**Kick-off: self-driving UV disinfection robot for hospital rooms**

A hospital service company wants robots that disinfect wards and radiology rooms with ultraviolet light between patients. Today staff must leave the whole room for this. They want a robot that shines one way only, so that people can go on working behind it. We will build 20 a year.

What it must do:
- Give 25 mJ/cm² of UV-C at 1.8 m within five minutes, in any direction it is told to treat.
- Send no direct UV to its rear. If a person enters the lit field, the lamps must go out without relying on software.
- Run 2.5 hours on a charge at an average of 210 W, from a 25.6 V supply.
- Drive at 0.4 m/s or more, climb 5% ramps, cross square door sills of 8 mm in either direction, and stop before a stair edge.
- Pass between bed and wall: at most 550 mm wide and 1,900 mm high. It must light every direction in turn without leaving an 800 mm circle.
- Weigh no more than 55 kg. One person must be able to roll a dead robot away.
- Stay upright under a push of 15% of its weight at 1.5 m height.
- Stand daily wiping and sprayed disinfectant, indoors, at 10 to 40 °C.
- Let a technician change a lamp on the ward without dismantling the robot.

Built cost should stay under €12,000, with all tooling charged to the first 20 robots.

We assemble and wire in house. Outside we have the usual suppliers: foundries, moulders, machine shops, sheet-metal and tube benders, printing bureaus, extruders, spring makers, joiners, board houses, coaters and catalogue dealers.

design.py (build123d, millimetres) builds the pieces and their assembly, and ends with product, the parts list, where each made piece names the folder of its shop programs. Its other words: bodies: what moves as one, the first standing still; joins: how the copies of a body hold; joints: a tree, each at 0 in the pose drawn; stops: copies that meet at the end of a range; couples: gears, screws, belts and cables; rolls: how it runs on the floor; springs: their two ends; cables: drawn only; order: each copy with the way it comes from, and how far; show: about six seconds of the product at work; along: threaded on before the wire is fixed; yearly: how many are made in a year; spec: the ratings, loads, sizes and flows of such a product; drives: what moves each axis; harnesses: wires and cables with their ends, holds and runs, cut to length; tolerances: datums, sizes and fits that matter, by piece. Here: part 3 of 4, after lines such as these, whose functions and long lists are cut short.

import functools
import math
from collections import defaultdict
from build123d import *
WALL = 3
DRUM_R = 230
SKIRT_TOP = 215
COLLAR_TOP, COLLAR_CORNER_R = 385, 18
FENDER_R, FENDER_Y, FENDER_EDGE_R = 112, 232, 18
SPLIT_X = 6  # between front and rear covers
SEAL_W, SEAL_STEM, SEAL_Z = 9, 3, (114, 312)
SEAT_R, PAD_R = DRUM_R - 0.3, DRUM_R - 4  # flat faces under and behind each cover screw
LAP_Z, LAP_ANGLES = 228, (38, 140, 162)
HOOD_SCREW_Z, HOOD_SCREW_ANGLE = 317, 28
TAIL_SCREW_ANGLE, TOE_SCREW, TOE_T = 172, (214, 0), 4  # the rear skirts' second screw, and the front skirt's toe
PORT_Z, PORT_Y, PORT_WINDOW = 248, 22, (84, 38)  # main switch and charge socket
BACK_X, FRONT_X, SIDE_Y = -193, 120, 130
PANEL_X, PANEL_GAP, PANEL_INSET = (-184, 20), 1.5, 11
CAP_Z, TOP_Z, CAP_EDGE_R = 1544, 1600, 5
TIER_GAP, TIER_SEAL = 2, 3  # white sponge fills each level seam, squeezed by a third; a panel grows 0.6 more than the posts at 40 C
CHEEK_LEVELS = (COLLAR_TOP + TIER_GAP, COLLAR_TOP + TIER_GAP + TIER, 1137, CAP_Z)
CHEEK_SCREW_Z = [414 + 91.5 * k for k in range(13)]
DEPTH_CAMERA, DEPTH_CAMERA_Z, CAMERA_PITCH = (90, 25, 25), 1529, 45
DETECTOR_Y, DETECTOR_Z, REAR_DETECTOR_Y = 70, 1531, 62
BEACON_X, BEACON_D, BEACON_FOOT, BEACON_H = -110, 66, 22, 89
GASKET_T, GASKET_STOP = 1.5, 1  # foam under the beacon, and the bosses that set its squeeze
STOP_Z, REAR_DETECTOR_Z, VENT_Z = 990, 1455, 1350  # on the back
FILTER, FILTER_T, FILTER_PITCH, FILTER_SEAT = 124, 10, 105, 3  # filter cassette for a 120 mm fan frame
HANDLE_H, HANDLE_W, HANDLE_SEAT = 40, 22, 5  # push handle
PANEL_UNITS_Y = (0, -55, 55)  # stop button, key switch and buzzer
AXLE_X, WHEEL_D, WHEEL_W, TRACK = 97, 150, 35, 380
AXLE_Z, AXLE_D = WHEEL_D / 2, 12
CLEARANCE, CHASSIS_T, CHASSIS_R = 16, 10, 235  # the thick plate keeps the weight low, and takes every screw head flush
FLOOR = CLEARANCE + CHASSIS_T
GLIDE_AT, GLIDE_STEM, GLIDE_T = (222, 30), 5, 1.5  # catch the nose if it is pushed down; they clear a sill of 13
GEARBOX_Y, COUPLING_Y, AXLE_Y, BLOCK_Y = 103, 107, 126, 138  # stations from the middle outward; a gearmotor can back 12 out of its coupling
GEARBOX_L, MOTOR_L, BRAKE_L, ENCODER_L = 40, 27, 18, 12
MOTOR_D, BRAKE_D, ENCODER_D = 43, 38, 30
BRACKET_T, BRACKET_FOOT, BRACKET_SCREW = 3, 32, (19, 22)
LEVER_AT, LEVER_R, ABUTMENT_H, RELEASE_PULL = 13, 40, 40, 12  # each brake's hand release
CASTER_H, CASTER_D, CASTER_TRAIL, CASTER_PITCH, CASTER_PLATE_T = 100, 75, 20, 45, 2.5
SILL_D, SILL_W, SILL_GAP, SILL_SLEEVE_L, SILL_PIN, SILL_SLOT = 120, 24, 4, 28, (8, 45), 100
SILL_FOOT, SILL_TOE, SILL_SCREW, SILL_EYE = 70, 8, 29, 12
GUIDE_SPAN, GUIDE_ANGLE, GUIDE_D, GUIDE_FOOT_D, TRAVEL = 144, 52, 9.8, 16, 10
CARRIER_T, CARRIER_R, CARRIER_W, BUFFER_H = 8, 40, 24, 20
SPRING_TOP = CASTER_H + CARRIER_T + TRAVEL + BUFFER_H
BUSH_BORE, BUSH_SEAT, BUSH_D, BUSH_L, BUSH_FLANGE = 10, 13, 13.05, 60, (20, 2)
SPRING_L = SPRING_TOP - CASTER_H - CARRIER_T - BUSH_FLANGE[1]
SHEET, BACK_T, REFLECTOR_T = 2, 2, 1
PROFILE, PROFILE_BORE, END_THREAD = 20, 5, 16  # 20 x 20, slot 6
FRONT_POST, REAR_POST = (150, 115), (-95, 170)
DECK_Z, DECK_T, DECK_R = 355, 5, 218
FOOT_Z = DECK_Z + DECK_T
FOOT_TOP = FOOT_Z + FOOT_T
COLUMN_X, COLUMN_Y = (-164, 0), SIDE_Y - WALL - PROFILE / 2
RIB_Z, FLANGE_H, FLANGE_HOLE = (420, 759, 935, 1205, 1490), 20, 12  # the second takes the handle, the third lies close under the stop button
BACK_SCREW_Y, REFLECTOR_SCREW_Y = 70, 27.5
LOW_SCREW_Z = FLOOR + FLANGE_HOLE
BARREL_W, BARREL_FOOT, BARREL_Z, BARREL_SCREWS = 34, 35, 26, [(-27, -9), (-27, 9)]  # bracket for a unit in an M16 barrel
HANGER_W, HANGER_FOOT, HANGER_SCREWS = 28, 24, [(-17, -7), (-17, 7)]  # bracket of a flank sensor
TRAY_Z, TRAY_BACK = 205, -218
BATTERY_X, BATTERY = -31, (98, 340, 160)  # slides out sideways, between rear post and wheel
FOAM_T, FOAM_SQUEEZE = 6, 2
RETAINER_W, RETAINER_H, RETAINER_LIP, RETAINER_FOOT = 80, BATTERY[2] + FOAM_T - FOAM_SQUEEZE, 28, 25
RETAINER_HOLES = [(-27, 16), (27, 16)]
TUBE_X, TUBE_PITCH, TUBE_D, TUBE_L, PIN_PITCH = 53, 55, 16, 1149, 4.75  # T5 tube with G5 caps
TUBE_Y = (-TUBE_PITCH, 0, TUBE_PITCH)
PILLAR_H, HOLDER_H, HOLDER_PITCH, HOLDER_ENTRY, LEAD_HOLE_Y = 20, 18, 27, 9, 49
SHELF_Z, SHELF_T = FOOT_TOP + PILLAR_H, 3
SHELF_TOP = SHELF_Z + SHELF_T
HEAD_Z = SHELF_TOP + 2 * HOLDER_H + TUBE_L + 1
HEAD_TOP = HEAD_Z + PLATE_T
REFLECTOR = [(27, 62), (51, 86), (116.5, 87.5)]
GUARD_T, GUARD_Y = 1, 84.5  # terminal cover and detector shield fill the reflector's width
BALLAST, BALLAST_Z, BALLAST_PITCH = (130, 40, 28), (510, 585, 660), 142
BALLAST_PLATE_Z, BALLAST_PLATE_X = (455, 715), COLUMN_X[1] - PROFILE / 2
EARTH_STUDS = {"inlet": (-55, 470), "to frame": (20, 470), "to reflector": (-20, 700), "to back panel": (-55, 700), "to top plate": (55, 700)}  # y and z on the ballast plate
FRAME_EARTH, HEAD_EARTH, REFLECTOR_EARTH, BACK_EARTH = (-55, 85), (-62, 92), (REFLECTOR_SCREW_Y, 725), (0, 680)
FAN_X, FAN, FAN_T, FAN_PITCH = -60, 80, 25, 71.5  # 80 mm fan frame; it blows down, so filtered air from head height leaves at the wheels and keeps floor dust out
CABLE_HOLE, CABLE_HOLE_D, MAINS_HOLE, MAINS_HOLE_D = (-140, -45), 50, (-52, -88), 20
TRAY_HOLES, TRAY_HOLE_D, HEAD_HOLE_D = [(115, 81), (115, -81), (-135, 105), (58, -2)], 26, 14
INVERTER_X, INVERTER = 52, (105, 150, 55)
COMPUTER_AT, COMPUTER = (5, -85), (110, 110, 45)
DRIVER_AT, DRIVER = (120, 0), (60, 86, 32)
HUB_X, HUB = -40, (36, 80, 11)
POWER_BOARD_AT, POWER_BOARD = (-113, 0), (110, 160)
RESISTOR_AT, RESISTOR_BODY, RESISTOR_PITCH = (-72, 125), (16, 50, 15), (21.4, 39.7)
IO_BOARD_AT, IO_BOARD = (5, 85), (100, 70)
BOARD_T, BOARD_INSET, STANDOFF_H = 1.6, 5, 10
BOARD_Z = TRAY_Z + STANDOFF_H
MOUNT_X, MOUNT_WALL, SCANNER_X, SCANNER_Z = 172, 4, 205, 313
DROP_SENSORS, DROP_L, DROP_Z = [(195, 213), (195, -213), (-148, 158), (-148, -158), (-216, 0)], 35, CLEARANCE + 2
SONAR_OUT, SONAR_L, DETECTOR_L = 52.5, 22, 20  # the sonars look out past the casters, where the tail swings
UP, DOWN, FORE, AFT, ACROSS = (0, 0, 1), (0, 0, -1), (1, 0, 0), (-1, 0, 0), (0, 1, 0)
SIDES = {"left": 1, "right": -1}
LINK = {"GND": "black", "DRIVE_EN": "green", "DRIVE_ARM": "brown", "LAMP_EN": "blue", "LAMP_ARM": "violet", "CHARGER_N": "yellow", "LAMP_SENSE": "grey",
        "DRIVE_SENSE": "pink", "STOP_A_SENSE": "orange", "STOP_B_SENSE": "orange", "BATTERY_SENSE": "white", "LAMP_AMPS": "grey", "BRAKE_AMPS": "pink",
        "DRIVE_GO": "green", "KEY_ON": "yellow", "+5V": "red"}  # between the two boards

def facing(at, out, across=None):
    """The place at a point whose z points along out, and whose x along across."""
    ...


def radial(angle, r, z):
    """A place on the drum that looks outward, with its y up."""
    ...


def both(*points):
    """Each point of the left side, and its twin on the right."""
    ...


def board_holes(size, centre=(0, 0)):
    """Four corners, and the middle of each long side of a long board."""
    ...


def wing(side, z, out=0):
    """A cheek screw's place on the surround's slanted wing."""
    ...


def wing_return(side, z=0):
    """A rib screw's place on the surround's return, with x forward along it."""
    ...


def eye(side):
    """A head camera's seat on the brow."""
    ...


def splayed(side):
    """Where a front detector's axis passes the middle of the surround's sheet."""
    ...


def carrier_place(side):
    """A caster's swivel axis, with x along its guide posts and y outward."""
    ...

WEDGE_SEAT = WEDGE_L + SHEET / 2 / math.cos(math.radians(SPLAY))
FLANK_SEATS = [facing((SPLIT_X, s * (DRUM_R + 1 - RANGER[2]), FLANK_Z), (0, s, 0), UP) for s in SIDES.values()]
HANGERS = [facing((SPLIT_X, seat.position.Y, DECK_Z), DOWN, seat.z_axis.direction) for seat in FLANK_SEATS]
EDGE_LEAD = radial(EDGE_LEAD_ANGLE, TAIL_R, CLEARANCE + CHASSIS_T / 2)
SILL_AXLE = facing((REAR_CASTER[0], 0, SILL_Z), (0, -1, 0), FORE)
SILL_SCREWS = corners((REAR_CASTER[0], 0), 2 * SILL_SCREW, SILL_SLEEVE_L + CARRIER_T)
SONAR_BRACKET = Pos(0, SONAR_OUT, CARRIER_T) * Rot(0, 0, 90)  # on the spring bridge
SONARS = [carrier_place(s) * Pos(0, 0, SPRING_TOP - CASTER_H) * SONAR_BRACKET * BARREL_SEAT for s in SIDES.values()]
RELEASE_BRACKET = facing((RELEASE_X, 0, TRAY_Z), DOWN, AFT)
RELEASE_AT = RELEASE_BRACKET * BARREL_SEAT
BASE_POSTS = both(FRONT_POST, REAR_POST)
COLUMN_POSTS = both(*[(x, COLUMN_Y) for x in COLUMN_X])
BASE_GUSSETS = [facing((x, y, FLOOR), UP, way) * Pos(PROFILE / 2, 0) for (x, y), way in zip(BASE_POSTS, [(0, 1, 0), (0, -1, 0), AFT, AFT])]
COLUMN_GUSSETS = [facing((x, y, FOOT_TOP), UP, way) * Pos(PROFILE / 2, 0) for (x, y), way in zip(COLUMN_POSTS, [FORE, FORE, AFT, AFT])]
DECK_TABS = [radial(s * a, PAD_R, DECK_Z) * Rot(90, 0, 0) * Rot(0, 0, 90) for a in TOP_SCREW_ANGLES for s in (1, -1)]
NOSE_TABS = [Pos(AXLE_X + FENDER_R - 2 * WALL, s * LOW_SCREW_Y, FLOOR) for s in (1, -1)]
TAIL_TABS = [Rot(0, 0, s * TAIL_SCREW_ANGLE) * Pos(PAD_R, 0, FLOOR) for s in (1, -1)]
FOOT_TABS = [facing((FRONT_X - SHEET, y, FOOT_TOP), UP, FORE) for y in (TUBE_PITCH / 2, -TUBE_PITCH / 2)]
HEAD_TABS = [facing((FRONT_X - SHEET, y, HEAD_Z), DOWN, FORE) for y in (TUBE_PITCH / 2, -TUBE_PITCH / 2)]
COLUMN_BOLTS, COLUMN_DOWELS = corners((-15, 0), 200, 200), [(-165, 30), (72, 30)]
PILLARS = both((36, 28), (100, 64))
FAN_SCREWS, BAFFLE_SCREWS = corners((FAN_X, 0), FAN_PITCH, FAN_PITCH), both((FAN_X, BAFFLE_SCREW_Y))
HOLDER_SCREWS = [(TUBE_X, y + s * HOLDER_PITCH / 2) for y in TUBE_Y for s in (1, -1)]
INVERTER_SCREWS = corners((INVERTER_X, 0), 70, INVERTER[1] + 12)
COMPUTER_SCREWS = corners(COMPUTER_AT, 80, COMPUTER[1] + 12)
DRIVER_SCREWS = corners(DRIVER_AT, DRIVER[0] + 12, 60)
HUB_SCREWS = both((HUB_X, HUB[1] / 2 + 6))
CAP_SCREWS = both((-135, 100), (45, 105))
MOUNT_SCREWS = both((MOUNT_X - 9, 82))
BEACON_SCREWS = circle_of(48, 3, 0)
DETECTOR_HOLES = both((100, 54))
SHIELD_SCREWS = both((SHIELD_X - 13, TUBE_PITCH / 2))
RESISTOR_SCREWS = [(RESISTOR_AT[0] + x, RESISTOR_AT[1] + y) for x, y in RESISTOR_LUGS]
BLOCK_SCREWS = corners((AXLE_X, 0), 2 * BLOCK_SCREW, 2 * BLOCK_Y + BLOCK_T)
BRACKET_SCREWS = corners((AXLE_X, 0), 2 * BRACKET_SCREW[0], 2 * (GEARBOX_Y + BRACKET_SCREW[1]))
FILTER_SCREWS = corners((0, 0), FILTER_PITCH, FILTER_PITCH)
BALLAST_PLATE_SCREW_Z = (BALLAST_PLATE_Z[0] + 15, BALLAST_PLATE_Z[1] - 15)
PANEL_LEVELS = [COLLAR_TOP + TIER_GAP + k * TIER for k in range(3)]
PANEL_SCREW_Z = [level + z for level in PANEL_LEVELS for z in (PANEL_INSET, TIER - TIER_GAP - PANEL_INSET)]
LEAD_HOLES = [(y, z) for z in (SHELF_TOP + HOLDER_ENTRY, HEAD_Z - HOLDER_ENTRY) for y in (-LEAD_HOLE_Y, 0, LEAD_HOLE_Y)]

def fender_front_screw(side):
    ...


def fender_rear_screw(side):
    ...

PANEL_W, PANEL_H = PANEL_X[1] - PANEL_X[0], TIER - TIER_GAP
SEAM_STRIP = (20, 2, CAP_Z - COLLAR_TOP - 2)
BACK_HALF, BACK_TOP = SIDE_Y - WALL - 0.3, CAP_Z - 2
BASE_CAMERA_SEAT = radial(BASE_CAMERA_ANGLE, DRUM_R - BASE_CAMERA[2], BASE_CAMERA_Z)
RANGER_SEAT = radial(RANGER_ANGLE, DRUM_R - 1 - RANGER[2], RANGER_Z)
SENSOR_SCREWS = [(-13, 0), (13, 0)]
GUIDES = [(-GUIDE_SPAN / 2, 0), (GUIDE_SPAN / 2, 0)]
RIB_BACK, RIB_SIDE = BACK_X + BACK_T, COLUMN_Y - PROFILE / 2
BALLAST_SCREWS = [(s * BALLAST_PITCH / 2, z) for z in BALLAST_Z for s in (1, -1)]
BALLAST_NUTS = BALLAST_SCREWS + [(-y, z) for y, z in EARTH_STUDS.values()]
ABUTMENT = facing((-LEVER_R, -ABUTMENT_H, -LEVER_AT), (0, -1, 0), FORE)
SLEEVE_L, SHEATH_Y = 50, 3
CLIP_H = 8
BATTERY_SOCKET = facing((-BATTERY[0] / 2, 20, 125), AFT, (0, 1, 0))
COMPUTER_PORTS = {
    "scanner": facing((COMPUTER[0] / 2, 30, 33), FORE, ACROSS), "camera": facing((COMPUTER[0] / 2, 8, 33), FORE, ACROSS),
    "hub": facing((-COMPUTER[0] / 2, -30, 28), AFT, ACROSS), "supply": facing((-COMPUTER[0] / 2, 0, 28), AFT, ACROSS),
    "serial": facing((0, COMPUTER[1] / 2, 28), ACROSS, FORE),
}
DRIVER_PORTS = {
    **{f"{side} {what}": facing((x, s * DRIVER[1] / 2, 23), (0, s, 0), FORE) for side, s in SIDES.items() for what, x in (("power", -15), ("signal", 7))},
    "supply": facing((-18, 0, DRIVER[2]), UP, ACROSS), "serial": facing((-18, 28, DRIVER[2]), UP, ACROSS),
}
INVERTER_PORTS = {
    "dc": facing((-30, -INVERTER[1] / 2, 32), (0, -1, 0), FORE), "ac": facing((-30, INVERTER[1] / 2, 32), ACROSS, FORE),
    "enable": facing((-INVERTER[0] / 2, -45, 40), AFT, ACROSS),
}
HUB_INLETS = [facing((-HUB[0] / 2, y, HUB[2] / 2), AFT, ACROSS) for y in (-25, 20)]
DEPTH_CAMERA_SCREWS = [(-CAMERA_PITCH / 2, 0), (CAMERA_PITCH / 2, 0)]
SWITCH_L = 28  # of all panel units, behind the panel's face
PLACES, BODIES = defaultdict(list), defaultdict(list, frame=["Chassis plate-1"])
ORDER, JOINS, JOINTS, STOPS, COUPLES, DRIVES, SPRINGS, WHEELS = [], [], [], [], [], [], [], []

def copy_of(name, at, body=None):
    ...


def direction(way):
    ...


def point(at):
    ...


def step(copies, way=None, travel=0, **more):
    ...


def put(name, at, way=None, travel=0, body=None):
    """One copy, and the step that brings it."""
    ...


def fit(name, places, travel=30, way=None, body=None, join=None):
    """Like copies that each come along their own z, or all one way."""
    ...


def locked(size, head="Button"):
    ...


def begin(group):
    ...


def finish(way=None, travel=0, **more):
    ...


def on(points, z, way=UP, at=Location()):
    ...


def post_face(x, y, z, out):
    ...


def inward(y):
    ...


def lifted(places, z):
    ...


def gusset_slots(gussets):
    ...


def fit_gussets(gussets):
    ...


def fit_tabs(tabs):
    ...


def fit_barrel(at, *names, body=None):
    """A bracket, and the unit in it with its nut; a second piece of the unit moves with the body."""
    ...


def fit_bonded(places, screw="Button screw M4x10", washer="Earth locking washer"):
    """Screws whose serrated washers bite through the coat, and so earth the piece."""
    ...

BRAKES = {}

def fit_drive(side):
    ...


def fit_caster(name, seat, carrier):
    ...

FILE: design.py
def fit_sprung_caster(side):
    at, body = carrier_place(SIDES[side]), f"{side} caster carrier"
    JOINTS.append({"name": body, "type": "slide", "on": "frame", "moves": body, "at": point(at), "axis": [0, 0, 1], "range": [0, TRAVEL]})
    posts = fit("Guide post", on(GUIDES, FLOOR - CASTER_H, at=at))
    fit(locked("M5x16", "Countersunk"), on(GUIDES, CLEARANCE - CASTER_H, DOWN, at), 17)
    begin(f"{side} rear caster")
    carrier = put("Caster carrier", at, body=body)
    bushes = fit("Guide bush", on(GUIDES, 0, at=at), BUSH_L, body=body, join=(carrier, "press"))
    WHEELS.append(fit_caster(f"{side} rear", at, body))
    finish(UP, SPRING_TOP + 5)
    seats = on(GUIDES, CARRIER_T + BUSH_FLANGE[1], at=at)
    for spring, seat in zip(fit("Caster spring", seats), seats):
        SPRINGS.append({"copy": spring, "from": [body, point(seat)], "to": ["frame", point(seat * Pos(0, 0, SPRING_L))]})
    top = at * Pos(0, 0, SPRING_TOP - CASTER_H)
    begin(f"{side} spring bridge")
    bridge = put("Spring bridge", top)
    buffer = put("Rubber buffer", top * Rot(180, 0, 0), DOWN, 10)
    fit_barrel(top * SONAR_BRACKET, "Sonar")
    finish(UP, 30)
    fit(locked("M5x16", "Countersunk"), on(GUIDES, CARRIER_T, at=top))
    STOPS.extend([{"joint": body, "at": 0, "between": [bushes[0], posts[0]]}, {"joint": body, "at": TRAVEL, "between": [carrier, buffer]}])

def fit_sill_wheel():
    name, near = "sill wheel", SILL_SLEEVE_L / 2
    begin(name)
    first = put("Sill wheel bracket", SILL_AXLE * Pos(0, 0, -near - CARRIER_T))
    pin, = fit("Dowel 8x45", [SILL_AXLE * Pos(0, 0, -SILL_PIN[1] / 2)], join=(first, "press"))
    step([copy_of("Sill wheel sleeve", SILL_AXLE * Pos(0, 0, -near)), copy_of("Sill wheel", SILL_AXLE, name)], SILL_AXLE, 40)
    fit("Sill wheel bracket", [SILL_AXLE * Pos(0, 0, near)], join=(pin, "press"))
    finish(UP, 40)
    fit(locked("M4x16"), on(SILL_SCREWS, FLOOR + SILL_TOE))
    JOINTS.append({"name": name, "type": "hinge", "on": "frame", "moves": name, "at": point(SILL_AXLE), "axis": [0, 1, 0]})


def fit_sealed(name, at, seal, seats, way):
    """A panel with its sponge strips: one under it, and one more on the top tier."""
    begin(f"{name.lower()} {len(PLACES[name]) + 1}")
    panel = put(name, at)
    for seat, side in zip(seats, (DOWN, UP)):
        fit(seal, [seat], 10, side, join=(panel, "glue"))
    finish(way, 60)


EARTHS = {}


def fit_earth(name, at, through=0):
    """An earth stud on a bare face; the wire leaves along x. With through, the screw comes through a sheet so thick, and takes a nut."""
    if through:
        fit("Button screw M4x10", [at * facing((0, 0, -through), DOWN)], 15)
    fit("Earth locking washer", [at], 15)
    EARTHS[name] = (*fit("Earth lock nut" if through else "Earth screw", [at * Pos(0, 0, 0.5)], 15), at)


def fit_cover(name, inserts, way, travel):
    begin(name.lower())
    cover = put(name, Pos())
    fit("Insert", inserts, 8, join=(cover, "press"))  # all inserts are knurled and melted in
    finish(way, travel)


TIES = {}


def fit_ties(host, **mounts):
    """Stick-on tie mounts by name: (point, the face's normal, the way the bundle runs)."""
    places = [facing(*mount) for mount in mounts.values()]
    TIES.update(zip(mounts, zip(fit("Tie mount", places, 8, join=(host, "glue")), places)))


def fit_riser(host, name, x, y, out):
    fit_ties(host, **{f"{name}{k}": ((x, y, z), out, UP) for k, z in enumerate(TIE_Z[name])})


# running gear
chassis = put("Chassis plate", Pos(0, 0, CLEARANCE))
fit("Nose glide", on(both(GLIDE_AT), CLEARANCE, DOWN), 10)
for side in SIDES:
    fit_drive(side)
fit(locked("M6x20", "Countersunk"), on(BLOCK_SCREWS, CLEARANCE, DOWN), 21)
fit(locked("M5x12"), on(BRACKET_SCREWS, FLOOR + BRACKET_T), 20)
fit_tabs(NOSE_TABS + TAIL_TABS)
fit("Drop sensor", on(DROP_SENSORS, DROP_Z))
fit("Panel nut M12", on(DROP_SENSORS, FLOOR))
fit("Contact edge", [Pos(0, 0, CLEARANCE)], CHASSIS_R, AFT, join=(chassis, "glue"))
fit_sill_wheel()
for side in SIDES:
    fit_sprung_caster(side)

# base frame and battery tray
base_posts = fit("Base post", on(BASE_POSTS, FLOOR))
fit(locked("M6x20", "Countersunk"), on(BASE_POSTS, CLEARANCE, DOWN), 21)
tray_slots = [post_face(x, y, TRAY_Z + FLANGE_HOLE, inward(y)) for x, y in BASE_POSTS]
fit("Slot nut M5", gusset_slots(BASE_GUSSETS), DECK_Z, UP)
fit("Slot nut M4", tray_slots, DECK_Z - TRAY_Z, UP)
fit_gussets(BASE_GUSSETS)
fit_ties(chassis, **{f"floor{k}": ((170, y, FLOOR), UP, ACROSS) for k, y in enumerate((-145, -20, 145))})
fit_ties(base_posts[0], **{name: ((FRONT_POST[0] + PROFILE / 2, FRONT_POST[1], z), FORE, UP) for name, z in (("low_post", 110), ("high_post", 230))},
         range_post=((FRONT_POST[0] - PROFILE / 2, FRONT_POST[1], 305), AFT, UP))
for side, base_post, (x, y) in zip(SIDES, base_posts[2:], BASE_POSTS[2:]):
    fit_ties(base_post, **{f"{side}_post": ((x - PROFILE / 2, y, 160), AFT, UP)})
fit_ties(base_posts[2], rear_post=((REAR_POST[0] - PROFILE / 2, REAR_POST[1], 240), AFT, UP))
put("Battery tray", Pos(BATTERY_X, 0, FLOOR), UP, DECK_Z)
BATTERY_AT = Pos(BATTERY_X, 0, FLOOR + BRACKET_T)
FAR_END, NEAR_END = (BATTERY_AT * Rot(0, 0, turn) * Pos(0, BATTERY[1] / 2) for turn in (0, 180))
put("Battery stop", FAR_END, UP, 30)
fit(locked("M5x12"), on(RETAINER_HOLES, BRACKET_T, at=FAR_END))

# electronics tray
begin("electronics tray")
TRAY_TOP = TRAY_Z + SHEET
tray = put("Electronics tray", Pos(0, 0, TRAY_Z))
standoffs = board_holes(POWER_BOARD, POWER_BOARD_AT) + board_holes(IO_BOARD, IO_BOARD_AT)
fit("Standoff", on(standoffs, TRAY_Z), 15, DOWN, join=(tray, "press"))
fit("Clinch nut", on(COMPUTER_SCREWS + DRIVER_SCREWS, TRAY_Z, DOWN), 10, join=(tray, "press"))
fit("Clinch nut M3", on(RESISTOR_SCREWS, TRAY_Z, DOWN), 10, join=(tray, "press"))
fit("Tray grommet", on(TRAY_HOLES, TRAY_Z), 10, join=(tray, "snap"))
fit("Clinch nut", on(BARREL_SCREWS, -SHEET, DOWN, RELEASE_BRACKET), 10, join=(tray, "press"))
RELEASE = "brake release"
release_sleeve, release_knob = fit_barrel(RELEASE_BRACKET, "Release sleeve", "Release knob", body=RELEASE)
SHEATH_CLIPS = {side: on([(x, 11 * s) for x in (-95, 5)], TRAY_Z, DOWN) for side, s in SIDES.items()}
fit("Sheath clip", sum(SHEATH_CLIPS.values(), []), 8, join=(tray, "glue"))
fit_ties(tray, pack_lead=((TRAY_HOLES[2][0], 62, TRAY_Z), DOWN, ACROSS), **{f"{side}_tail": ((-182, 45 * s, TRAY_Z), DOWN, ACROSS) for side, s in SIDES.items()})
MAIN_SWITCH_AT, CHARGE_AT = (facing((TRAY_BACK, s * PORT_Y, PORT_Z), AFT, (0, -1, 0)) for s in (1, -1))
fit("Main switch", [MAIN_SWITCH_AT])
fit("Charge socket", [CHARGE_AT])
fit("Panel nut M22", [at * facing((0, 0, -SHEET), DOWN) for at in (MAIN_SWITCH_AT, CHARGE_AT)])
finish(UP, DECK_Z - TRAY_Z + 5)
fit(locked("M4x6"), lifted(tray_slots, SHEET), 12)
fit_ties(tray, tray=((10, 20, TRAY_TOP), UP, FORE), tray_side=((76, 112, TRAY_TOP), UP, FORE), tray_rear=((-40, 140, TRAY_TOP), UP, FORE), brakes=((-5, -4, TRAY_TOP), UP, FORE))
put("Braking resistor", Pos(*RESISTOR_AT, TRAY_TOP), UP, 30)
fit(locked("M3x8"), on(RESISTOR_SCREWS, TRAY_TOP + 2))
put("Power board", Pos(*POWER_BOARD_AT, BOARD_Z), UP, 60)
put("IO board", Pos(*IO_BOARD_AT, BOARD_Z), UP, 60)
fit(locked("M3x6"), on(standoffs, BOARD_Z + BOARD_T))
put("Computer", Pos(*COMPUTER_AT, TRAY_TOP), UP, 60)
put("Motor driver", Pos(*DRIVER_AT, TRAY_TOP), UP, 60)
fit(locked("M4x8"), on(COMPUTER_SCREWS + DRIVER_SCREWS, TRAY_TOP + 2), 50)

# deck, with what hangs under it
begin("deck")
deck = put("Deck plate", Pos(0, 0, DECK_Z))
fit("Dowel 6x10", on(COLUMN_DOWELS, DECK_Z), join=(deck, "press"))
fit_tabs(DECK_TABS)
INVERTER_AT = facing((INVERTER_X, 0, DECK_Z), DOWN, FORE)
fit("Inverter", [INVERTER_AT])
fit(locked("M4x6"), on(INVERTER_SCREWS, DECK_Z - 2, DOWN), 60)
fit_ties(deck, range=((135, 45, DECK_Z), DOWN, ACROSS), inverter_lead=((-52, 112, DECK_Z), DOWN, (1, 0.4, 0)), detector_leads=((-105, 45, DECK_Z), DOWN, (-0.5, -1, 0)))
fit_ties(deck, **{f"{side}_flank": ((70, 145 * s, DECK_Z), DOWN, (1, -0.5 * s, 0)) for side, s in SIDES.items()}, flank_lead=((128, -70, DECK_Z), DOWN, ACROSS))
begin("base sensors")
mount = put("Sensor mount", Pos())
hood_screws = [radial(s * HOOD_SCREW_ANGLE, PAD_R, HOOD_SCREW_Z) for s in (1, -1)]
fit("Insert", hood_screws + on(MOUNT_SCREWS, DECK_Z), 8, join=(mount, "press"))
SCANNER_AT = Pos(SCANNER_X, 0, SCANNER_Z)
put("Laser scanner", SCANNER_AT, FORE, 50)
fit(locked("M3x8"), on(SENSOR_SCREWS, -4, DOWN, SCANNER_AT))
for name, seat in (("Base camera", BASE_CAMERA_SEAT), ("Range sensor", RANGER_SEAT)):
    fit(name, [seat])
    fit(locked("M3x8"), on(SENSOR_SCREWS, -4, DOWN, seat), 45)
finish(DOWN, 80)
fit("Button screw M4x10", on(MOUNT_SCREWS, FOOT_Z))
for side, hanger, seat in zip(SIDES, HANGERS, FLANK_SEATS):
    begin(f"{side} flank sensor")
    put("Sensor hanger", hanger)
    fit("Range sensor", [seat])
    fit(locked("M3x6"), on(SENSOR_SCREWS, -SHEET, DOWN, seat))
    finish(DOWN, 30)
    fit(locked("M4x6"), on(HANGER_SCREWS, SHEET, at=hanger))
finish(UP, 90)
fit(locked("M6x16"), on(BASE_POSTS, FOOT_Z))
fit("Deck seal", [Pos(0, 0, FOOT_Z)], 10, join=(deck, "glue"))

# column frame
begin("column frame")
foot = put("Foot plate", Pos(0, 0, FOOT_Z))
column_posts = fit("Column post", on(COLUMN_POSTS, FOOT_TOP))
fit(locked("M6x16"), on(COLUMN_POSTS, FOOT_Z, DOWN))
fit("Slot nut M5", gusset_slots(COLUMN_GUSSETS), HEAD_Z - FOOT_TOP, UP)
fit_gussets(COLUMN_GUSSETS)
rib_slots = [[post_face(x, y, z + FLANGE_HOLE, inward(y)) for x, y in COLUMN_POSTS] for z in RIB_Z]
panel_slots = [[post_face(x, y, z, inward(-y)) for x, y in COLUMN_POSTS] for z in PANEL_SCREW_Z]
ballast_slots = [[post_face(x, y, z, AFT) for x, y in COLUMN_POSTS[2:]] for z in BALLAST_PLATE_SCREW_Z]
for level in rib_slots + panel_slots + ballast_slots:  # pushed to their heights with a gauge rod; the spring balls keep them there
    fit("Slot nut M4", level, HEAD_Z + 10 - level[0].position.Z, UP)
TIE_Z = {"data": range(560, 1401, 140), "signal": range(560, 1401, 140), "control": range(560, 1401, 140), "lamp": range(800, 1501, 140)}
REAR_FACE = COLUMN_X[0] + PROFILE / 2
fit_riser(column_posts[1], "data", REAR_FACE, -COLUMN_Y, FORE)
fit_riser(column_posts[1], "control", REAR_FACE - PROFILE, -COLUMN_Y, AFT)
fit_riser(column_posts[0], "signal", REAR_FACE, COLUMN_Y, FORE)
fit_riser(column_posts[2], "lamp", BALLAST_PLATE_X, COLUMN_Y, AFT)
fit_ties(foot, foot_plate=((-135, 40, FOOT_TOP), UP, ACROSS), holders=((-4, 52, FOOT_TOP), UP, ACROSS))
finish(UP, 20)
fit("Cap screw M8x25", on(COLUMN_BOLTS, FOOT_TOP))
fit("Lock nut M8", on(COLUMN_BOLTS, DECK_Z, DOWN), 15)
fit("Deck grommet", on([CABLE_HOLE], DECK_Z), 15, join=(deck, "snap"))
fit("Mains grommet", on([MAINS_HOLE], DECK_Z), 15, join=(deck, "snap"))
fit_tabs(FOOT_TABS)
fit_earth("frame", facing((*FRAME_EARTH, FOOT_TOP), UP, AFT))
FAN_AT = Pos(FAN_X, 0, FOOT_TOP)
fit("Fan", [FAN_AT])
fit("Button screw M4x30", on(FAN_SCREWS, FOOT_TOP + FAN_T), 35)
put("Light baffle", FAN_AT, UP, 40)
fit(locked("M4x6"), on(BAFFLE_SCREWS, FOOT_TOP + SHEET))
fit("Pillar", on(PILLARS, FOOT_TOP))
put("Lamp shelf", Pos(0, 0, SHELF_Z), UP, 20)
fit_bonded(on(PILLARS[:2], SHELF_TOP))
lower_holders = fit("Lamp holder", on([(TUBE_X, y) for y in TUBE_Y], SHELF_TOP))
fit(locked("M3x6"), on(HOLDER_SCREWS, SHELF_TOP + 3))
ribs, back_screws, reflector_screws, surround_screws = [], [], [], []
for k, (z, slots) in enumerate(zip(RIB_Z, rib_slots)):
    begin(f"rib {k + 1}")
    ribs.append(put("Rib", Pos(0, 0, z)))
    back_screws += [facing((RIB_BACK, s * BACK_SCREW_Y, z + FLANGE_HOLE), AFT) for s in (1, -1)]
    reflector_screws += [facing((REFLECTOR[0][0], s * REFLECTOR_SCREW_Y, z + FLANGE_HOLE), FORE) for s in (1, -1)]
    surround_screws += [wing_return(s, z + FLANGE_HOLE) * Pos(0, 0, -SHEET) for s in (1, -1)]
    fit("Clinch nut", [at * facing((0, 0, -SHEET), DOWN) for at in back_screws[-2:] + reflector_screws[-2:] + surround_screws[-2:]], 10, join=(ribs[-1], "press"))
    finish(UP, HEAD_Z + 5 - z)
    fit(locked("M4x6"), lifted(slots, SHEET))
BALLAST_FACE = facing((BALLAST_PLATE_X, 0, 0), AFT, (0, -1, 0))
begin("ballasts")
ballast_plate = put("Ballast plate", BALLAST_FACE)
fit("Clinch nut", on(BALLAST_NUTS, 0, DOWN, BALLAST_FACE), 10, join=(ballast_plate, "press"))
fit("Ballast", on([(0, z) for z in BALLAST_Z], SHEET, at=BALLAST_FACE))
fit(locked("M4x8"), on(BALLAST_SCREWS, SHEET + 2, at=BALLAST_FACE))
BALLAST_SIDE = BALLAST_PLATE_X - SHEET
for name, (y, z) in EARTH_STUDS.items():
    fit_earth(name, facing((BALLAST_SIDE, y, z), AFT, UP if z > BALLAST_Z[0] else DOWN))
fit_ties(ballast_plate, mains=((BALLAST_SIDE, -100, 485), AFT, UP), leads_low=((BALLAST_SIDE, 100, 485), AFT, UP), leads_high=((BALLAST_SIDE, 100, 700), AFT, UP))
finish(path=[[-40, 0, 0], [0, 270, 0]])
fit(locked("M4x6"), lifted(sum(ballast_slots, []), SHEET))

# lamp cavity and head
begin("reflector")
reflector = put("Reflector", Pos())
fit("Lead grommet", [facing((REFLECTOR[0][0], y, z), FORE) for y, z in LEAD_HOLES], 6, join=(reflector, "snap"))
fit_earth("reflector", facing((REFLECTOR[0][0], *REFLECTOR_EARTH), AFT, (0, -1, 0)), REFLECTOR_T)
finish(path=[[0, 0, 25], [100, 0, 0]])
fit(locked("M4x6"), lifted(reflector_screws, REFLECTOR_T))
begin("top plate")
top_plate = put("Top plate", Pos(0, 0, HEAD_Z))
upper_holders = fit("Lamp holder", on([(TUBE_X, y) for y in TUBE_Y], HEAD_Z, DOWN))
fit(locked("M3x6"), on(HOLDER_SCREWS, HEAD_Z - 3, DOWN))
fit_tabs(HEAD_TABS)
fit_earth("top plate", facing((*HEAD_EARTH, HEAD_Z), DOWN, AFT))
fit("Head grommet", on(DETECTOR_HOLES, HEAD_Z), 10, join=(top_plate, "snap"))
HUB_AT = Pos(HUB_X, 0, HEAD_TOP)
fit("USB hub", [HUB_AT])
fit(locked("M3x6"), on(HUB_SCREWS, HEAD_TOP + 2))
fit_ties(top_plate, top_plate=((-60, 66, HEAD_TOP), UP, FORE))
finish(UP, 30)
TOP_ON = fit_bonded(on(COLUMN_POSTS, HEAD_TOP), locked("M6x16"), "Earth locking washer M6")[-1]
put("Terminal cover", Pos(0, 0, SHELF_TOP), UP, 15)
fit_bonded(on(PILLARS[2:], SHELF_TOP + GUARD_T))
# A tube is changed through the opening, with nothing taken off: a quarter turn, 14 forward, its foot swung out by 12 degrees, and down.
for y, *holders in zip(TUBE_Y, lower_holders, upper_holders):
    lamp, = step([copy_of("UV lamp", Pos(TUBE_X, y, SHELF_TOP + HOLDER_H))], FORE, 90, turn={"at": [TUBE_X, y, 0], "axis": [0, 0, 1], "angle": 90})
    JOINS.extend([lamp, holder, "snap"] for holder in holders)
begin("detector shield")
shield = put("Detector shield", Pos())
fit("Clinch nut M3", on(SHIELD_SCREWS, HEAD_Z - GUARD_T, DOWN), 10, join=(shield, "press"))
finish(path=[[0, 0, -25], [60, 0, 0]])
fit(locked("M3x8"), on(SHIELD_SCREWS, HEAD_TOP))
DETECTORS = [splayed(s) * Pos(0, 0, WEDGE_SEAT) for s in (1, -1)] + [facing((BACK_X, s * REAR_DETECTOR_Y, REAR_DETECTOR_Z), AFT) for s in (1, -1)]
DEPTH_CAMERA_AT = facing((FRONT_X, 0, DEPTH_CAMERA_Z), FORE, ACROSS)
begin("surround")
surround = put("Opening surround", Pos())
fit("Clinch nut M3", [wing(s, z, -SHEET) * Rot(180, 0, 0) for s in (1, -1) for z in CHEEK_SCREW_Z], 10, join=(surround, "press"))
step([copy_of("Depth camera", DEPTH_CAMERA_AT), copy_of("Depth camera window", DEPTH_CAMERA_AT * Pos(0, 0, DEPTH_CAMERA[2]))], FORE, 10)
fit(locked("M3x6"), on(DEPTH_CAMERA_SCREWS, -SHEET, DOWN, DEPTH_CAMERA_AT))
for side, s in SIDES.items():
    flange_seat, nut_seat = splayed(s) * Pos(0, 0, WEDGE_SEAT), splayed(s) * Rot(0, 180, 0) * Pos(0, 0, WEDGE_SEAT)
    begin(f"{side} detector")
    put("Motion detector", flange_seat)
    put("Detector wedge", flange_seat * Rot(0, 180, 0), nut_seat, 25)
    finish(flange_seat, 30)
    put("Detector wedge", nut_seat * Rot(0, 180, 0), nut_seat, 25)
    fit("Panel nut M12", [nut_seat])
finish(FORE, 40)
fit_bonded([at * facing((SHEET, 0, FLANGE_HOLE), FORE) for at in FOOT_TABS + HEAD_TABS])
fit(locked("M4x8"), lifted(surround_screws, SHEET))
fit("Collar seal", [facing((FRONT_X, 0, 0), FORE, ACROSS)], 15, join=(surround, "glue"))
STOP_AT, KEY_SWITCH_AT, BUZZER_AT = (facing((BACK_X, y, STOP_Z), AFT, (0, -1, 0)) for y in PANEL_UNITS_Y)
begin("back panel")
back_panel = put("Back panel", Pos())
fit("Emergency stop button", [STOP_AT])
fit("Key switch", [KEY_SWITCH_AT])
fit("Buzzer", [BUZZER_AT])
fit("Motion detector", DETECTORS[2:])
fit("Panel nut M22", [at * facing((0, 0, -BACK_T), DOWN) for at in (STOP_AT, KEY_SWITCH_AT, BUZZER_AT)])
fit("Panel nut M12", [at * facing((0, 0, -BACK_T), DOWN) for at in DETECTORS[2:]])
fit_earth("back panel", facing((RIB_BACK, *BACK_EARTH), FORE, UP), BACK_T)
FILTER_AT = facing((BACK_X, 0, VENT_Z), AFT, ACROSS)
fit("Clinch nut", on(FILTER_SCREWS, -BACK_T, DOWN, FILTER_AT), 10, join=(back_panel, "press"))
step([copy_of("Air filter", FILTER_AT), copy_of("Filter mat", FILTER_AT)], AFT, 10)
fit("Panel screw", on(FILTER_SCREWS, FILTER_SEAT, at=FILTER_AT))
fit("Door seal", [facing((BACK_X, BACK_HALF, BACK_TOP), (0, -1, 0), FORE)], 15, UP, join=(back_panel, "glue"))
fit("Door foot seal", [facing((BACK_X + BACK_T / 2, 0, COLLAR_TOP + TIER_GAP - TIER_SEAL), UP, ACROSS)], 10, DOWN, join=(back_panel, "glue"))
fit_ties(back_panel, door_switches=((RIB_BACK, -30, STOP_Z + 100), FORE, UP),
         **{f"door{k}": ((RIB_BACK, 101, z), FORE, UP) for k, z in enumerate((STOP_Z + 100, RIB_Z[3] - 25, VENT_Z - 60))})
finish(AFT, 40)
handle_screws = back_screws[2:4]
fit(locked("M4x8"), lifted(back_screws[:2] + back_screws[4:], BACK_T))
fit("Push handle", [facing((BACK_X, 0, RIB_Z[1] + FLANGE_HOLE), AFT, ACROSS)])
BACK_ON = fit("Button screw M4x12", lifted(handle_screws, BACK_T + HANDLE_SEAT), HANDLE_H + 10)[-1]
begin("cap")
put("Cap", Pos())
fit("Head camera", [eye(1), eye(-1)])
for at in (eye(s) * facing((0, 0, -7), DOWN, FORE) for s in (1, -1)):
    step([copy_of("Panel nut M16", at)], path=[[17 * v for v in direction(at)], [-70, 0, 0], [0, 0, -50]])
BEACON_AT = Pos(BEACON_X, 0, TOP_Z + GASKET_STOP)
put("Beacon gasket", Pos(BEACON_X, 0, TOP_Z), UP, 10)
step([copy_of("Beacon base", BEACON_AT), copy_of("Beacon lamp dome", BEACON_AT * Pos(0, 0, BEACON_FOOT))], UP, 10)
fit("Button screw M4x10", on(BEACON_SCREWS, TOP_Z - WALL, DOWN, Pos(BEACON_X, 0)))
finish(UP, 60)
fit("Button screw M4x25", on(CAP_SCREWS, TOP_Z - WALL))

# battery
step([copy_of("Battery", BATTERY_AT), copy_of("Battery strap", BATTERY_AT)], (0, -1, 0), BATTERY[1] / 2 + CHASSIS_R)
begin("battery retainer")
retainer = put("Battery retainer", NEAR_END)
fit("Battery pad", [NEAR_END * Pos(0, -16, RETAINER_H - FOAM_T)], 20, DOWN, join=(retainer, "glue"))
finish(path=[[0, 0, FOAM_SQUEEZE + 2], [0, -100, 0]])
fit(locked("M5x12"), on(RETAINER_HOLES, BRACKET_T, at=NEAR_END))

# covers, from the bottom up; all their screws are reached with the robot on its wheels
lap = {s * a: radial(s * a, PAD_R, LAP_Z) for a in LAP_ANGLES for s in (1, -1)}
put("Front skirt", Pos(), FORE, 60)
step([copy_of("Button screw M4x10", Pos(*TOE_SCREW, FLOOR + TOE_T))], path=[[0, 0, SKIRT_TOP], [50, 0, 0]])
for side, s in SIDES.items():
    fit_cover(f"{side.title()} fender", [lap[s * LAP_ANGLES[0]], fender_rear_screw(s) * Pos(0, 0, PAD_R - FENDER_Y)], (0, s, 0), 150)
    fit_cover(f"{side.title()} rear skirt", [lap[s * a] for a in LAP_ANGLES[1:]], AFT, 250)
    fit("Button screw M4x12", [fender_front_screw(s), fender_rear_screw(s)])
    fit("Button screw M4x10", [radial(s * TAIL_SCREW_ANGLE, SEAT_R, LOW_SCREW_Z)])
for side, s in SIDES.items():
    put(f"{side.title()} rear cover", Pos(), (-0.6, 0.8 * s, 0), 250)
    cover = put(f"{side.title()} front cover", Pos(), (0.6, 0.8 * s, 0), 250)
    fit("Base seam trim", [facing((SPLIT_X, s * DRUM_R, SEAL_Z[0]), UP, (0, s, 0))], 10, (0, s, 0), join=(cover, "glue"))
put("Sensor hood", Pos(), FORE, 110)
fit("Button screw M4x10", lifted([*lap.values(), *hood_screws, *[at * facing((0, 0, FLANGE_HOLE), FORE) for at in DECK_TABS]], SEAT_R - PAD_R))
for side, s in SIDES.items():
    strip = put("Column seam strip", Pos(PANEL_X[1], s * (SIDE_Y - WALL - SEAM_STRIP[1] / 2), COLLAR_TOP + 1), (0, s, 0), 20)
    JOINS.extend([strip, rib, "glue"] for rib in ribs)
    turned_over = Pos(0, 0, TIER_SEAL) * Rot(180, 0, 0) if s < 0 else Pos()
    for tier, z in zip(("lower", "middle", "upper"), CHEEK_LEVELS):
        levels = [z - TIER_SEAL] + [CAP_Z - TIER_GAP] * (tier == "upper")
        fit_sealed(f"{side.title()} {tier} cheek", Pos(0, 0, z), "Cheek seal", [Pos(0, 0, level) * turned_over for level in levels], (0.6, 0.8 * s, 0))
    fit("Cheek screw", [wing(s, z, WALL) for z in CHEEK_SCREW_Z])
    for z in PANEL_LEVELS:
        levels = [z - TIER_SEAL] + [CAP_Z - TIER_GAP] * (z == PANEL_LEVELS[-1])
        fit_sealed("Side panel", facing((sum(COLUMN_X) / 2, s * (SIDE_Y - WALL), z + PANEL_H / 2), (0, s, 0), FORE),
                   "Panel seal", [Pos((sum(PANEL_X) + PANEL_GAP) / 2, s * (SIDE_Y - WALL / 2), level) for level in levels], (0, s, 0))
fit("Panel screw", lifted(sum(panel_slots, []), WALL))


# ================================================================ brake release
# Pulled and locked, the knob opens both brakes without power, and the robot rolls at 15 N on its handle; it would rock at 65.
# At a step it goes tail first: 160 N of lift on the handle set the tail on it, and 55 N of pull bring the wheels up a step of 6.
# The controller finds no current in the brake coils, and won't drive.
CABLES = []
JOINTS.append({"name": RELEASE, "type": "slide", "on": "frame", "moves": RELEASE, "at": point(RELEASE_AT), "axis": list(AFT), "range": [0, RELEASE_PULL], "holds_by": [release_sleeve, release_knob]})
STOPS.extend({"joint": RELEASE, "at": end, "between": [release_knob, release_sleeve]} for end in (0, RELEASE_PULL))
for side, s in SIDES.items():
    lever, brake, swing = f"{side} brake lever", BRAKES[side], math.degrees(1 / LEVER_R)
    JOINTS.append({"name": lever, "type": "hinge", "on": "frame", "moves": lever, "at": point(brake * Pos(0, 0, -LEVER_AT)), "axis": direction(brake), "range": [0, math.ceil(swing * RELEASE_PULL)]})
    COUPLES.append({"follows": lever, "drive": RELEASE, "ratio": round(swing, 2), "cable": True})
    start, seat = RELEASE_AT * Pos(s * SHEATH_Y, 0, -SLEEVE_L), brake * ABUTMENT
    over = ["frame", point(Pos(-42, 0, TRAY_Z - CLIP_H - 2 - seat.position.Z) * seat), list(FORE)]
    way = [["frame", point(start), list(FORE)], *[["frame", point(at), list(FORE)] for at in lifted(SHEATH_CLIPS[side], CLIP_H)], *[over] * (s < 0), ["frame", point(seat), list(DOWN)]]
    CABLES.append({"d": 5, "finish": "black plastic", "through": way})  # Bowden sheath, and its wire
    CABLES.append({"d": 1.5, "finish": "steel", "through": [[RELEASE, point(RELEASE_AT * Pos(s * SHEATH_Y, 0, -26 - RELEASE_PULL)), list(FORE)], *way, [lever, point(brake * Pos(-LEVER_R, -4.5, -LEVER_AT)), list(DOWN)]]})


# ================================================================ wiring
# Rails
#   PACK    25.6 V, battery and its 20 A fuse > power board; charge socket > blocking diodes > F4 > PACK, so it charges with the robot switched off
#   VBAT    PACK > main switch (Switch) > F1 to F3, 12 A at most; F7 > fan (Column), which runs whenever the robot is on
#   DRIVE   25.6 V, 4.3 A, F2, K3 and K4 > motor driver > both motors, Hall sensors and encoders (Left and Right drive)
#   BRAKE   25.6 V, 0.5 A, F8 and the second poles of K3 and K4 > both brakes (Brakes), and the driver's enable (DRIVE_GO)
#   LAMP    25.6 V, 5.5 A, F1, K1 and K2, shunt > inverter > 230 V, 0.6 A > three ballasts (Mains) > tubes (Lamp leads); F6 > beacon (Column)
#   12 V    power board U2, 1.7 A > computer > scanner and base camera by USB
#   5 V     power board U1, 1.4 A > USB hub > head and depth cameras; > input/output board > detectors, drop and range sensors, sonars, contact edge, buzzer
# Lamps and drives each have two relays in series, one on each contact of the stop button; the key switch breaks the lamp coils too.
# The precharge resistors have relays of their own (K5, K6) on the second contact, so either contact alone isolates.
# Either contact also closes the brakes and takes the driver's enable; the motors can't feed the brakes. A plugged charger drops all relays.
# Each relay is tried alone at the start, and the rails are read back, so a welded contact is found. The inverter's enable hangs on K2's coil.
# Wheeled at 1.4 m/s the motors give 28.5 V; from 33 V a chopper that DRIVE itself feeds puts the braking resistor across them.
# The shunt reads 5.5 A with three tubes burning, 3.8 with two and 0.3 with a tripped inverter: only time at full current counts toward the dose.
# Letting the stop button out trips the lamp latch too, so the lamps need the key again.
# A front detector that sees a person, or loses a wire, latches both lamp relays off without the controller, until the key is turned again.
# So does a heartbeat that stays out for 0.2 s. While the brakes are open, and 3 s after, the detectors would see the room pass and are masked:
# the cameras then watch alone, through firmware, which is no part of this design. The rear detectors only tell the controller not to turn.
# The contact edge drops K4 without the controller. What the tail could strike has to pass a flank sensor first.
HARNESSES = []


def plug(copy, by, at, **more):
    return {"on": copy, "by": by, "at": point(at), "out": direction(at), "row": direction(at.x_axis.direction), **more}


def power(ref):
    return {"board": "Power board-1", "ref": ref}


def logic(ref):
    return {"board": "IO board-1", "ref": ref}


def tail(at, depth):
    """The back of a unit that sits in a panel."""
    return at * facing((0, 0, -depth), DOWN, FORE)


def ties(d, *names):
    """A bundle d across, tied to each of these mounts."""
    return {name: {"tie": TIES[name][0], "at": point(TIES[name][1] * Pos(0, 0, 4.7 + d / 2)), "along": direction(TIES[name][1].x_axis.direction)} for name in names}


def riser(name):
    return [f"{name}{k}" for k in range(len(TIE_Z[name]))]


def fork(at, along=UP):
    return {"at": list(at), "along": list(along)}

def harness(name, ends, holds, runs, after=BACK_ON, **conductors):
    """runs: ends, holds and points in turn, with the cover first if there is one; CUTS gives the free length after each end or hold."""
    lengths, laid = iter(CUTS.get(name, [])), []
    for run in runs:
        cover, via = (run[0], run[1:]) if run[0] not in {**ends, **holds} else (None, run)
        via = [v for stop in via[:-1] for v in ([stop, next(lengths, 0)] if isinstance(stop, str) else [list(stop)])] + [via[-1]]
        laid.append({"via": via, "cover": cover} if cover else via)
    HARNESSES.append({"name": name, "after": after, "ends": ends, "holds": holds, "runs": laid, **conductors})


def usb(name, a, b, via, holds=None, amps=0.3, **more):
    harness(name, {"a": a, "b": b}, holds or {}, [["a", *via, "b"]], cables=[{"kind": "USB cable", "d": 3.5, "from": "a", "to": "b", "amps": amps}], **more)


CUTS = {
    "Battery": [100, 190],
    "Switch": [170],
    "Charge": [110],
    "Inverter supply": [150, 115],
    "Inverter enable": [140],
    "Driver supply": [135, 145],
    "Braking resistor": [120],
    "Computer supply": [80],
    "Board link": [190],
    "Computer serial": [100],
    "Driver serial": [115],
    "Left drive": [47, 65, 75, 60, 60],
    "Right drive": [47, 65, 75, 60, 60],
    "Brakes": [105, 140, 75, 75],
    "Front drop sensors": [115, 130, 160, 115, 70, 31, 125, 155, 85],
    "Tail sensors": [120, 110, 90, 70, 75, 165, 20, 75, 90, 80, 80, 115, 45, 50, 38, 140, 50, 90, 65],
    "Range sensors": [95, 105, 105, 65, 60, 85, 105, 85, 25, 150],
    "Scanner": [175],
    "Base camera": [150],
    "Column": [180, 190, 145, 145, 145, 47, 70, 105, 100, 145, 145, 175, 130, 210],
    "Door switches": [95, 95, 80, 220],
    "Motion detectors": [50, 55, 80, 140, 200, 225, 145, 145, 145, 145, 145, 32, 115, 260, 95, 135, 235],
    "Door sensors": [165, 95, 115, 145, 90, 195, 205],
    "Hub uplink": [395, 145, 145, 145, 145, 145, 145, 260],
    "Depth camera": [155],
    "Left head camera": [180],
    "Right head camera": [180],
    "Mains": [210, 85, 65, 48, 115, 115],
    "Lamp leads": [24, 150, 27, 80, 80, 42, 85, 26, 145, 145, 145, 145, 145, 23, 60, 35, 35, 35, 115, 140, 120, 75, 70, 170, 120, 75],
    "Frame earth": [175],
    "Reflector earth": [90],
    "Back panel earth": [410],
}
computer = {name: Pos(*COMPUTER_AT, TRAY_TOP) * at for name, at in COMPUTER_PORTS.items()}
driver = {name: Pos(*DRIVER_AT, TRAY_TOP) * at for name, at in DRIVER_PORTS.items()}
ON_TRAY = "Motor driver-1"
GENDER = "sources have socket contacts, loads have pins"

# supply
harness("Battery", {"pack": plug("Battery-1", "XT60", BATTERY_AT * BATTERY_SOCKET * Pos(0, 0, 3), keyed=GENDER, after="Battery-1"), "board": {**power("J1"), "keyed": GENDER}},
        ties(9, "pack_lead"), [["pack", (-130, 22, 165), "pack_lead", (*TRAY_HOLES[2], 212), (-142, 102, 255), (-153, 78, 282), "board"]], ON_TRAY,
        wires=[["PACK", "pack.2", "board.2", "AWG12 silicone red", 12], ["GND", "pack.1", "board.1", "AWG12 silicone black", 12]])
harness("Switch", {"board": power("J9"), "switch": plug("Main switch-1", "spade 6.3", tail(MAIN_SWITCH_AT, SWITCH_L), pitch=10)}, {},
        [["board", (-152, 38, 285), (-125, 30, 285), (-125, 18, 255), "switch"]], ON_TRAY,
        wires=[["PACK", "board.1", "switch.1", "2.5 mm2 silicone red", 12], ["VBAT", "switch.2", "board.2", "2.5 mm2 silicone red", 12]])
harness("Charge", {"inlet": plug("Charge socket-1", "solder", tail(CHARGE_AT, SWITCH_L), pitch=5), "board": power("J4")}, {}, [["inlet", (-160, -35, 258), (-130, -60, 258), "board"]], ON_TRAY,
        wires=[["CHARGE", "inlet.1", "board.1", "AWG16 red", 7], ["GND", "inlet.2", "board.2", "AWG16 black", 7], ["INHIBIT", "inlet.3", "board.3", "AWG22 yellow", 0.01]])
harness("Inverter supply", {"board": {**power("J2"), "keyed": GENDER}, "inverter": plug("Inverter-1", "XT60", INVERTER_AT * INVERTER_PORTS["dc"], keyed=GENDER)},
        ties(6, "inverter_lead"), [["board", (-82, 70, 310), "inverter_lead", (10, 125, 335), "inverter"]], "@deck",
        wires=[["LAMP", "board.2", "inverter.2", "AWG16 silicone red", 5.5], ["GND", "board.1", "inverter.1", "AWG16 silicone black", 5.5]])
harness("Inverter enable", {"board": power("J8"), "inverter": plug("Inverter-1", "JST XH 2", INVERTER_AT * INVERTER_PORTS["enable"])}, {}, [["twisted", "board", (-58, 55, 295), "inverter"]], "@deck",
        wires=[["KEY_B", "board.1", "inverter.1", "AWG24 white", 0.01], ["LAMP_EN_LOW", "board.2", "inverter.2", "AWG24 blue", 0.01]])
harness("Driver supply", {"board": power("J3"), "driver": plug(ON_TRAY, "XT30", driver["supply"])}, ties(6, "tray"), [["board", (-62, 16, 262), "tray", (62, 18, 235), (88, 4, 272), "driver"]], ON_TRAY,
        wires=[["DRIVE", "board.2", "driver.2", "AWG16 silicone red", 4.3], ["GND", "board.1", "driver.1", "AWG16 silicone black", 4.3]])
resistor_leads = facing((RESISTOR_AT[0], RESISTOR_AT[1] - RESISTOR_BODY[1] / 2, TRAY_TOP + 8), (0, -1, 0), FORE)
harness("Braking resistor", {"board": power("J11"), "resistor": plug("Braking resistor-1", "lead", resistor_leads, pitch=4)}, {}, [["resistor", (-58, 85, 225), (-51, 70, 245), (-56, 45, 260), "board"]], ON_TRAY,
        wires=[["DRIVE", "board.1", "resistor.1", "AWG18 silicone red", 3.3], ["DUMP", "board.2", "resistor.2", "AWG18 silicone white", 3.3]])
harness("Computer supply", {"board": power("J5"), "computer": plug("Computer-1", "Micro-Fit 2x1", computer["supply"])}, {}, [["board", (-90, -70, 255), (-78, -85, 240), "computer"]], ON_TRAY,
        wires=[["+12V", "board.1", "computer.1", "AWG20 yellow", 1.7], ["GND", "board.2", "computer.2", "AWG20 black", 1.7]])

# signals on the tray
harness("Board link", {"a": power("J6"), "b": logic("J1")}, {}, [["a", (-62, -10, 268), (-38, 30, 280), (-34, 65, 268), "b"]], ON_TRAY,
        wires=[[net, f"a.{k}", f"b.{k}", f"AWG24 {colour}", 0.3] for k, (net, colour) in enumerate(LINK.items(), 1)])
harness("Computer serial", {"a": logic("J2"), "b": plug("Computer-1", "JST XH 3", computer["serial"])}, {}, [["twisted", "a", (12, 35, 245), "b"]], ON_TRAY,
        wires=[["GND", "a.1", "b.1", "AWG26 black"], ["HOST_TX", "a.2", "b.2", "AWG26 green"], ["HOST_RX", "a.3", "b.3", "AWG26 white"]])
harness("Driver serial", {"a": logic("J3"), "b": plug(ON_TRAY, "JST XH 4", driver["serial"])}, {}, [["twisted", "a", (50, 50, 258), (90, 33, 264), "b"]], ON_TRAY,
        wires=[["GND", "a.1", "b.1", "AWG26 black"], ["MOTOR_TX", "a.2", "b.2", "AWG26 green"], ["MOTOR_RX", "a.3", "b.3", "AWG26 white"], ["DRIVE_GO", "a.4", "b.4", "AWG26 blue"]])

# drives
brake_leads = {}
for k, (side, s) in enumerate(SIDES.items(), 1):
    leads, y = {}, GEARBOX_Y - GEARBOX_L
    for unit, length, d in (("motor", MOTOR_L, MOTOR_D), ("brake", BRAKE_L, BRAKE_D), ("encoder", ENCODER_L, ENCODER_D)):
        leads[unit] = plug(f"{unit.title()}-{k}", "lead", facing((AXLE_X, s * (y - length / 2), AXLE_Z + d / 2), UP, ACROSS), pitch=1.7)
        y -= length
    hole, brake_leads[side] = TRAY_HOLES[k - 1], leads.pop("brake")
    harness(f"{side.title()} drive", {**leads, "power": plug(ON_TRAY, "Micro-Fit 2x2", driver[f"{side} power"]), "signal": plug(ON_TRAY, "Micro-Fit 2x5", driver[f"{side} signal"])},
            {"low": fork((AXLE_X + 3, s * 42, 140), (0.2, s * 0.5, 0.85)), "high": fork((*hole, TRAY_Z - 8))},
            [*[[unit, "low"] for unit in leads], ["braid", "low", "high"], ["high", (109, s * 78, 222), "power"], ["high", (122, s * 78, 222), "signal"]], ON_TRAY,
            wires=[*[[net, f"motor.{n}", f"power.{n}", f"AWG20 {colour}", 2.2] for n, (net, colour) in enumerate([("U", "yellow"), ("V", "green"), ("W", "blue")], 1)],
                   *[[f"HALL_{net}", f"motor.{n + 3}", f"signal.{n}", f"AWG26 {colour}", 0.02] for n, (net, colour) in enumerate([("5V", "red"), ("0V", "black"), ("A", "yellow"), ("B", "green"), ("C", "blue")], 1)],
                   *[[f"ENCODER_{net}", f"encoder.{n}", f"signal.{n + 5}", f"AWG26 {colour}", 0.02] for n, (net, colour) in enumerate([("5V", "red"), ("0V", "black"), ("A", "white"), ("B", "grey")], 1)]])
harness("Brakes", {"board": power("J10"), **brake_leads}, {**ties(3.5, "brakes"), "fork": fork((72, 0, 150), (0.6, 0, -0.8))},
        [["board", (-65, -2, 250), "brakes", (45, -3, 222), (*TRAY_HOLES[3], TRAY_Z), "fork"], *[["fork", (88, s * 22, 125), side] for side, s in SIDES.items()]], ON_TRAY,
        wires=[[net, f"board.{2 * k + n}", f"{side}.{n}", f"AWG24 {colour}", 0.25] for k, side in enumerate(SIDES) for n, (net, colour) in enumerate([("BRAKE", "red"), ("BRAKE_RETURN", "black")], 1)])


# sensors of the base
def sensor_wires(signals, kind="AWG26", start="board"):
    """Three wires from the start to each of the ends s1, s2, ..."""
    return [[net, f"{start}.{3 * k + n}", f"s{k + 1}.{n}", f"{kind} {colour}", 0.03]
            for k, signal in enumerate(signals) for n, (net, colour) in enumerate([("+5V", "red"), (signal, "white"), ("GND", "black")], 1)]


def numbered(ends):
    return {f"s{k}": end for k, end in enumerate(ends, 1)}


drops = [plug(f"Drop sensor-{k}", "lead", at, pitch=1.4) for k, at in enumerate(on(DROP_SENSORS, DROP_Z + DROP_L), 1)]
sonars = [plug(f"Sonar-{k}", "lead", tail(at, SONAR_L), pitch=1.4) for k, at in enumerate(SONARS, 1)]
harness("Front drop sensors", {"board": logic("J5"), **numbered(drops[:2])},
        {**ties(3, "floor0", "floor1", "floor2"), **ties(4, "low_post", "high_post", "tray_side"), "fork": fork((168, 114, 80))},
        [["s2", (188, -198, 76), (172, -175, 42), "floor0", "floor1", (170, 75, 38), "fork"], ["s1", (188, 198, 76), (172, 175, 42), "floor2", "fork"],
         ["braid", "fork", "low_post", "high_post", (155, 138, 262), (120, 125, 230), "tray_side", (50, 113, 250), "board"]],
        ON_TRAY, wires=sensor_wires(["DROP1", "DROP2"]))
harness("Tail sensors", {"board": logic("J9"), "touch": logic("J10"), "edge": plug("Contact edge-1", "lead", tail(EDGE_LEAD, 0), pitch=1.4), **numbered(drops[2:] + sonars)},
        {**ties(3, "left_post", "right_post"), **ties(4, "right_tail"), **ties(5, "left_tail"), **ties(6.5, "rear_post", "tray_rear"),
         "right": fork((-160, -105, 195), (-0.6, 0.8, 0)), "middle": fork((-184, 26, 197), ACROSS), "left": fork((-166, 112, 195), (0.6, 0.8, 0)), "post": fork((-118, 166, 205), (0.3, 0.3, 0.9)),
         "rim": fork((-118, 174, 120)), "plugs": fork((-8, 138, 245), (0.5, 0, 0.85))},
        [["s2", (-135, -168, 105), "right_post", (-122, -158, 192), "right"], ["s5", (-150, -92, 173), (-145, -120, 184), "right"], ["right", "right_tail", "middle"],
         ["s3", (-216, 0, 110), (-208, 4, 150), (-192, 14, 168), "middle"], ["middle", "left_tail", "left"], ["s4", (-156, 82, 173), (-174, 82, 188), "left"], ["left", "post"],
         ["s1", (-138, 165, 90), "rim"], ["edge", (-103, 194, 32), (-112, 188, 80), "rim"], ["rim", "left_post", "post"],
         ["braid", "post", "rear_post", (-95, 150, 272), "tray_rear", "plugs"], ["plugs", (12, 126, 268), "board"], ["plugs", (0, 124, 260), "touch"]],
        ON_TRAY, wires=[*sensor_wires(["DROP3", "DROP4", "DROP5", "SONAR1", "SONAR2"]), ["EDGE", "touch.1", "edge.1", "AWG26 brown", 0.01], ["GND", "touch.2", "edge.2", "AWG26 black", 0.01]])
rangers = [plug(f"Range sensor-{k}", "JST GH 3", tail(at, 0)) for k, at in enumerate([RANGER_SEAT, *FLANK_SEATS], 1)]
harness("Range sensors", {"board": logic("J6"), **numbered(rangers)},
        {**ties(3, "left_flank", "right_flank", "flank_lead"), **ties(4, "range"), **ties(5, "range_post"), "right": fork((135, -10, 347), ACROSS), "left": fork((131, 113, 328))},
        [["s1", (165, -54, 344), (142, -35, 346), "right"], ["s3", (14, -180, 338), "right_flank", (118, -108, 348), "flank_lead", "right"], ["right", "range", (132, 98, 347), "left"],
         ["s2", (14, 180, 338), "left_flank", (118, 120, 347), "left"], ["left", "range_post", (110, 100, 268), (65, 84, 262), "board"]], "@deck", wires=sensor_wires(["RANGE1", "RANGE2", "RANGE3"]))
usb("Scanner", plug("Laser scanner-1", "lead", SCANNER_AT * facing((-19, 0, 9), AFT, ACROSS)), plug("Computer-1", "USB-A", computer["scanner"]), [(160, 0, 322), (135, -35, 295), (118, -55, 255)], after="@deck")
usb("Base camera", plug("Base camera-1", "USB-C", tail(BASE_CAMERA_SEAT, 0)), plug("Computer-1", "USB-A", computer["camera"]), [(155, -38, 295), (140, -70, 270), (115, -77, 248)], after="@deck")


# column: stop circuit, fan, beacon, the hub's supply and the detectors; the back panel parts from it at two plug pairs
def plug_pair(by, at, frame_end, door_end):
    """The half on the frame, whose wires leave downward, and the half on the door's lead."""
    return [{"by": by, "at": list(at), "out": list(out), "row": list(FORE), "mates": other} for out, other in ((DOWN, door_end), (UP, frame_end))]


hub_back = [HUB_AT * at for at in HUB_INLETS]
switch_pair = plug_pair("Micro-Fit 2x3", (-160, -85, STOP_Z + 130), "Column.door", "Door switches.frame")
sensor_pair = plug_pair("Micro-Fit 2x4", (-125, 85, VENT_Z + 10), "Motion detectors.door", "Door sensors.frame")
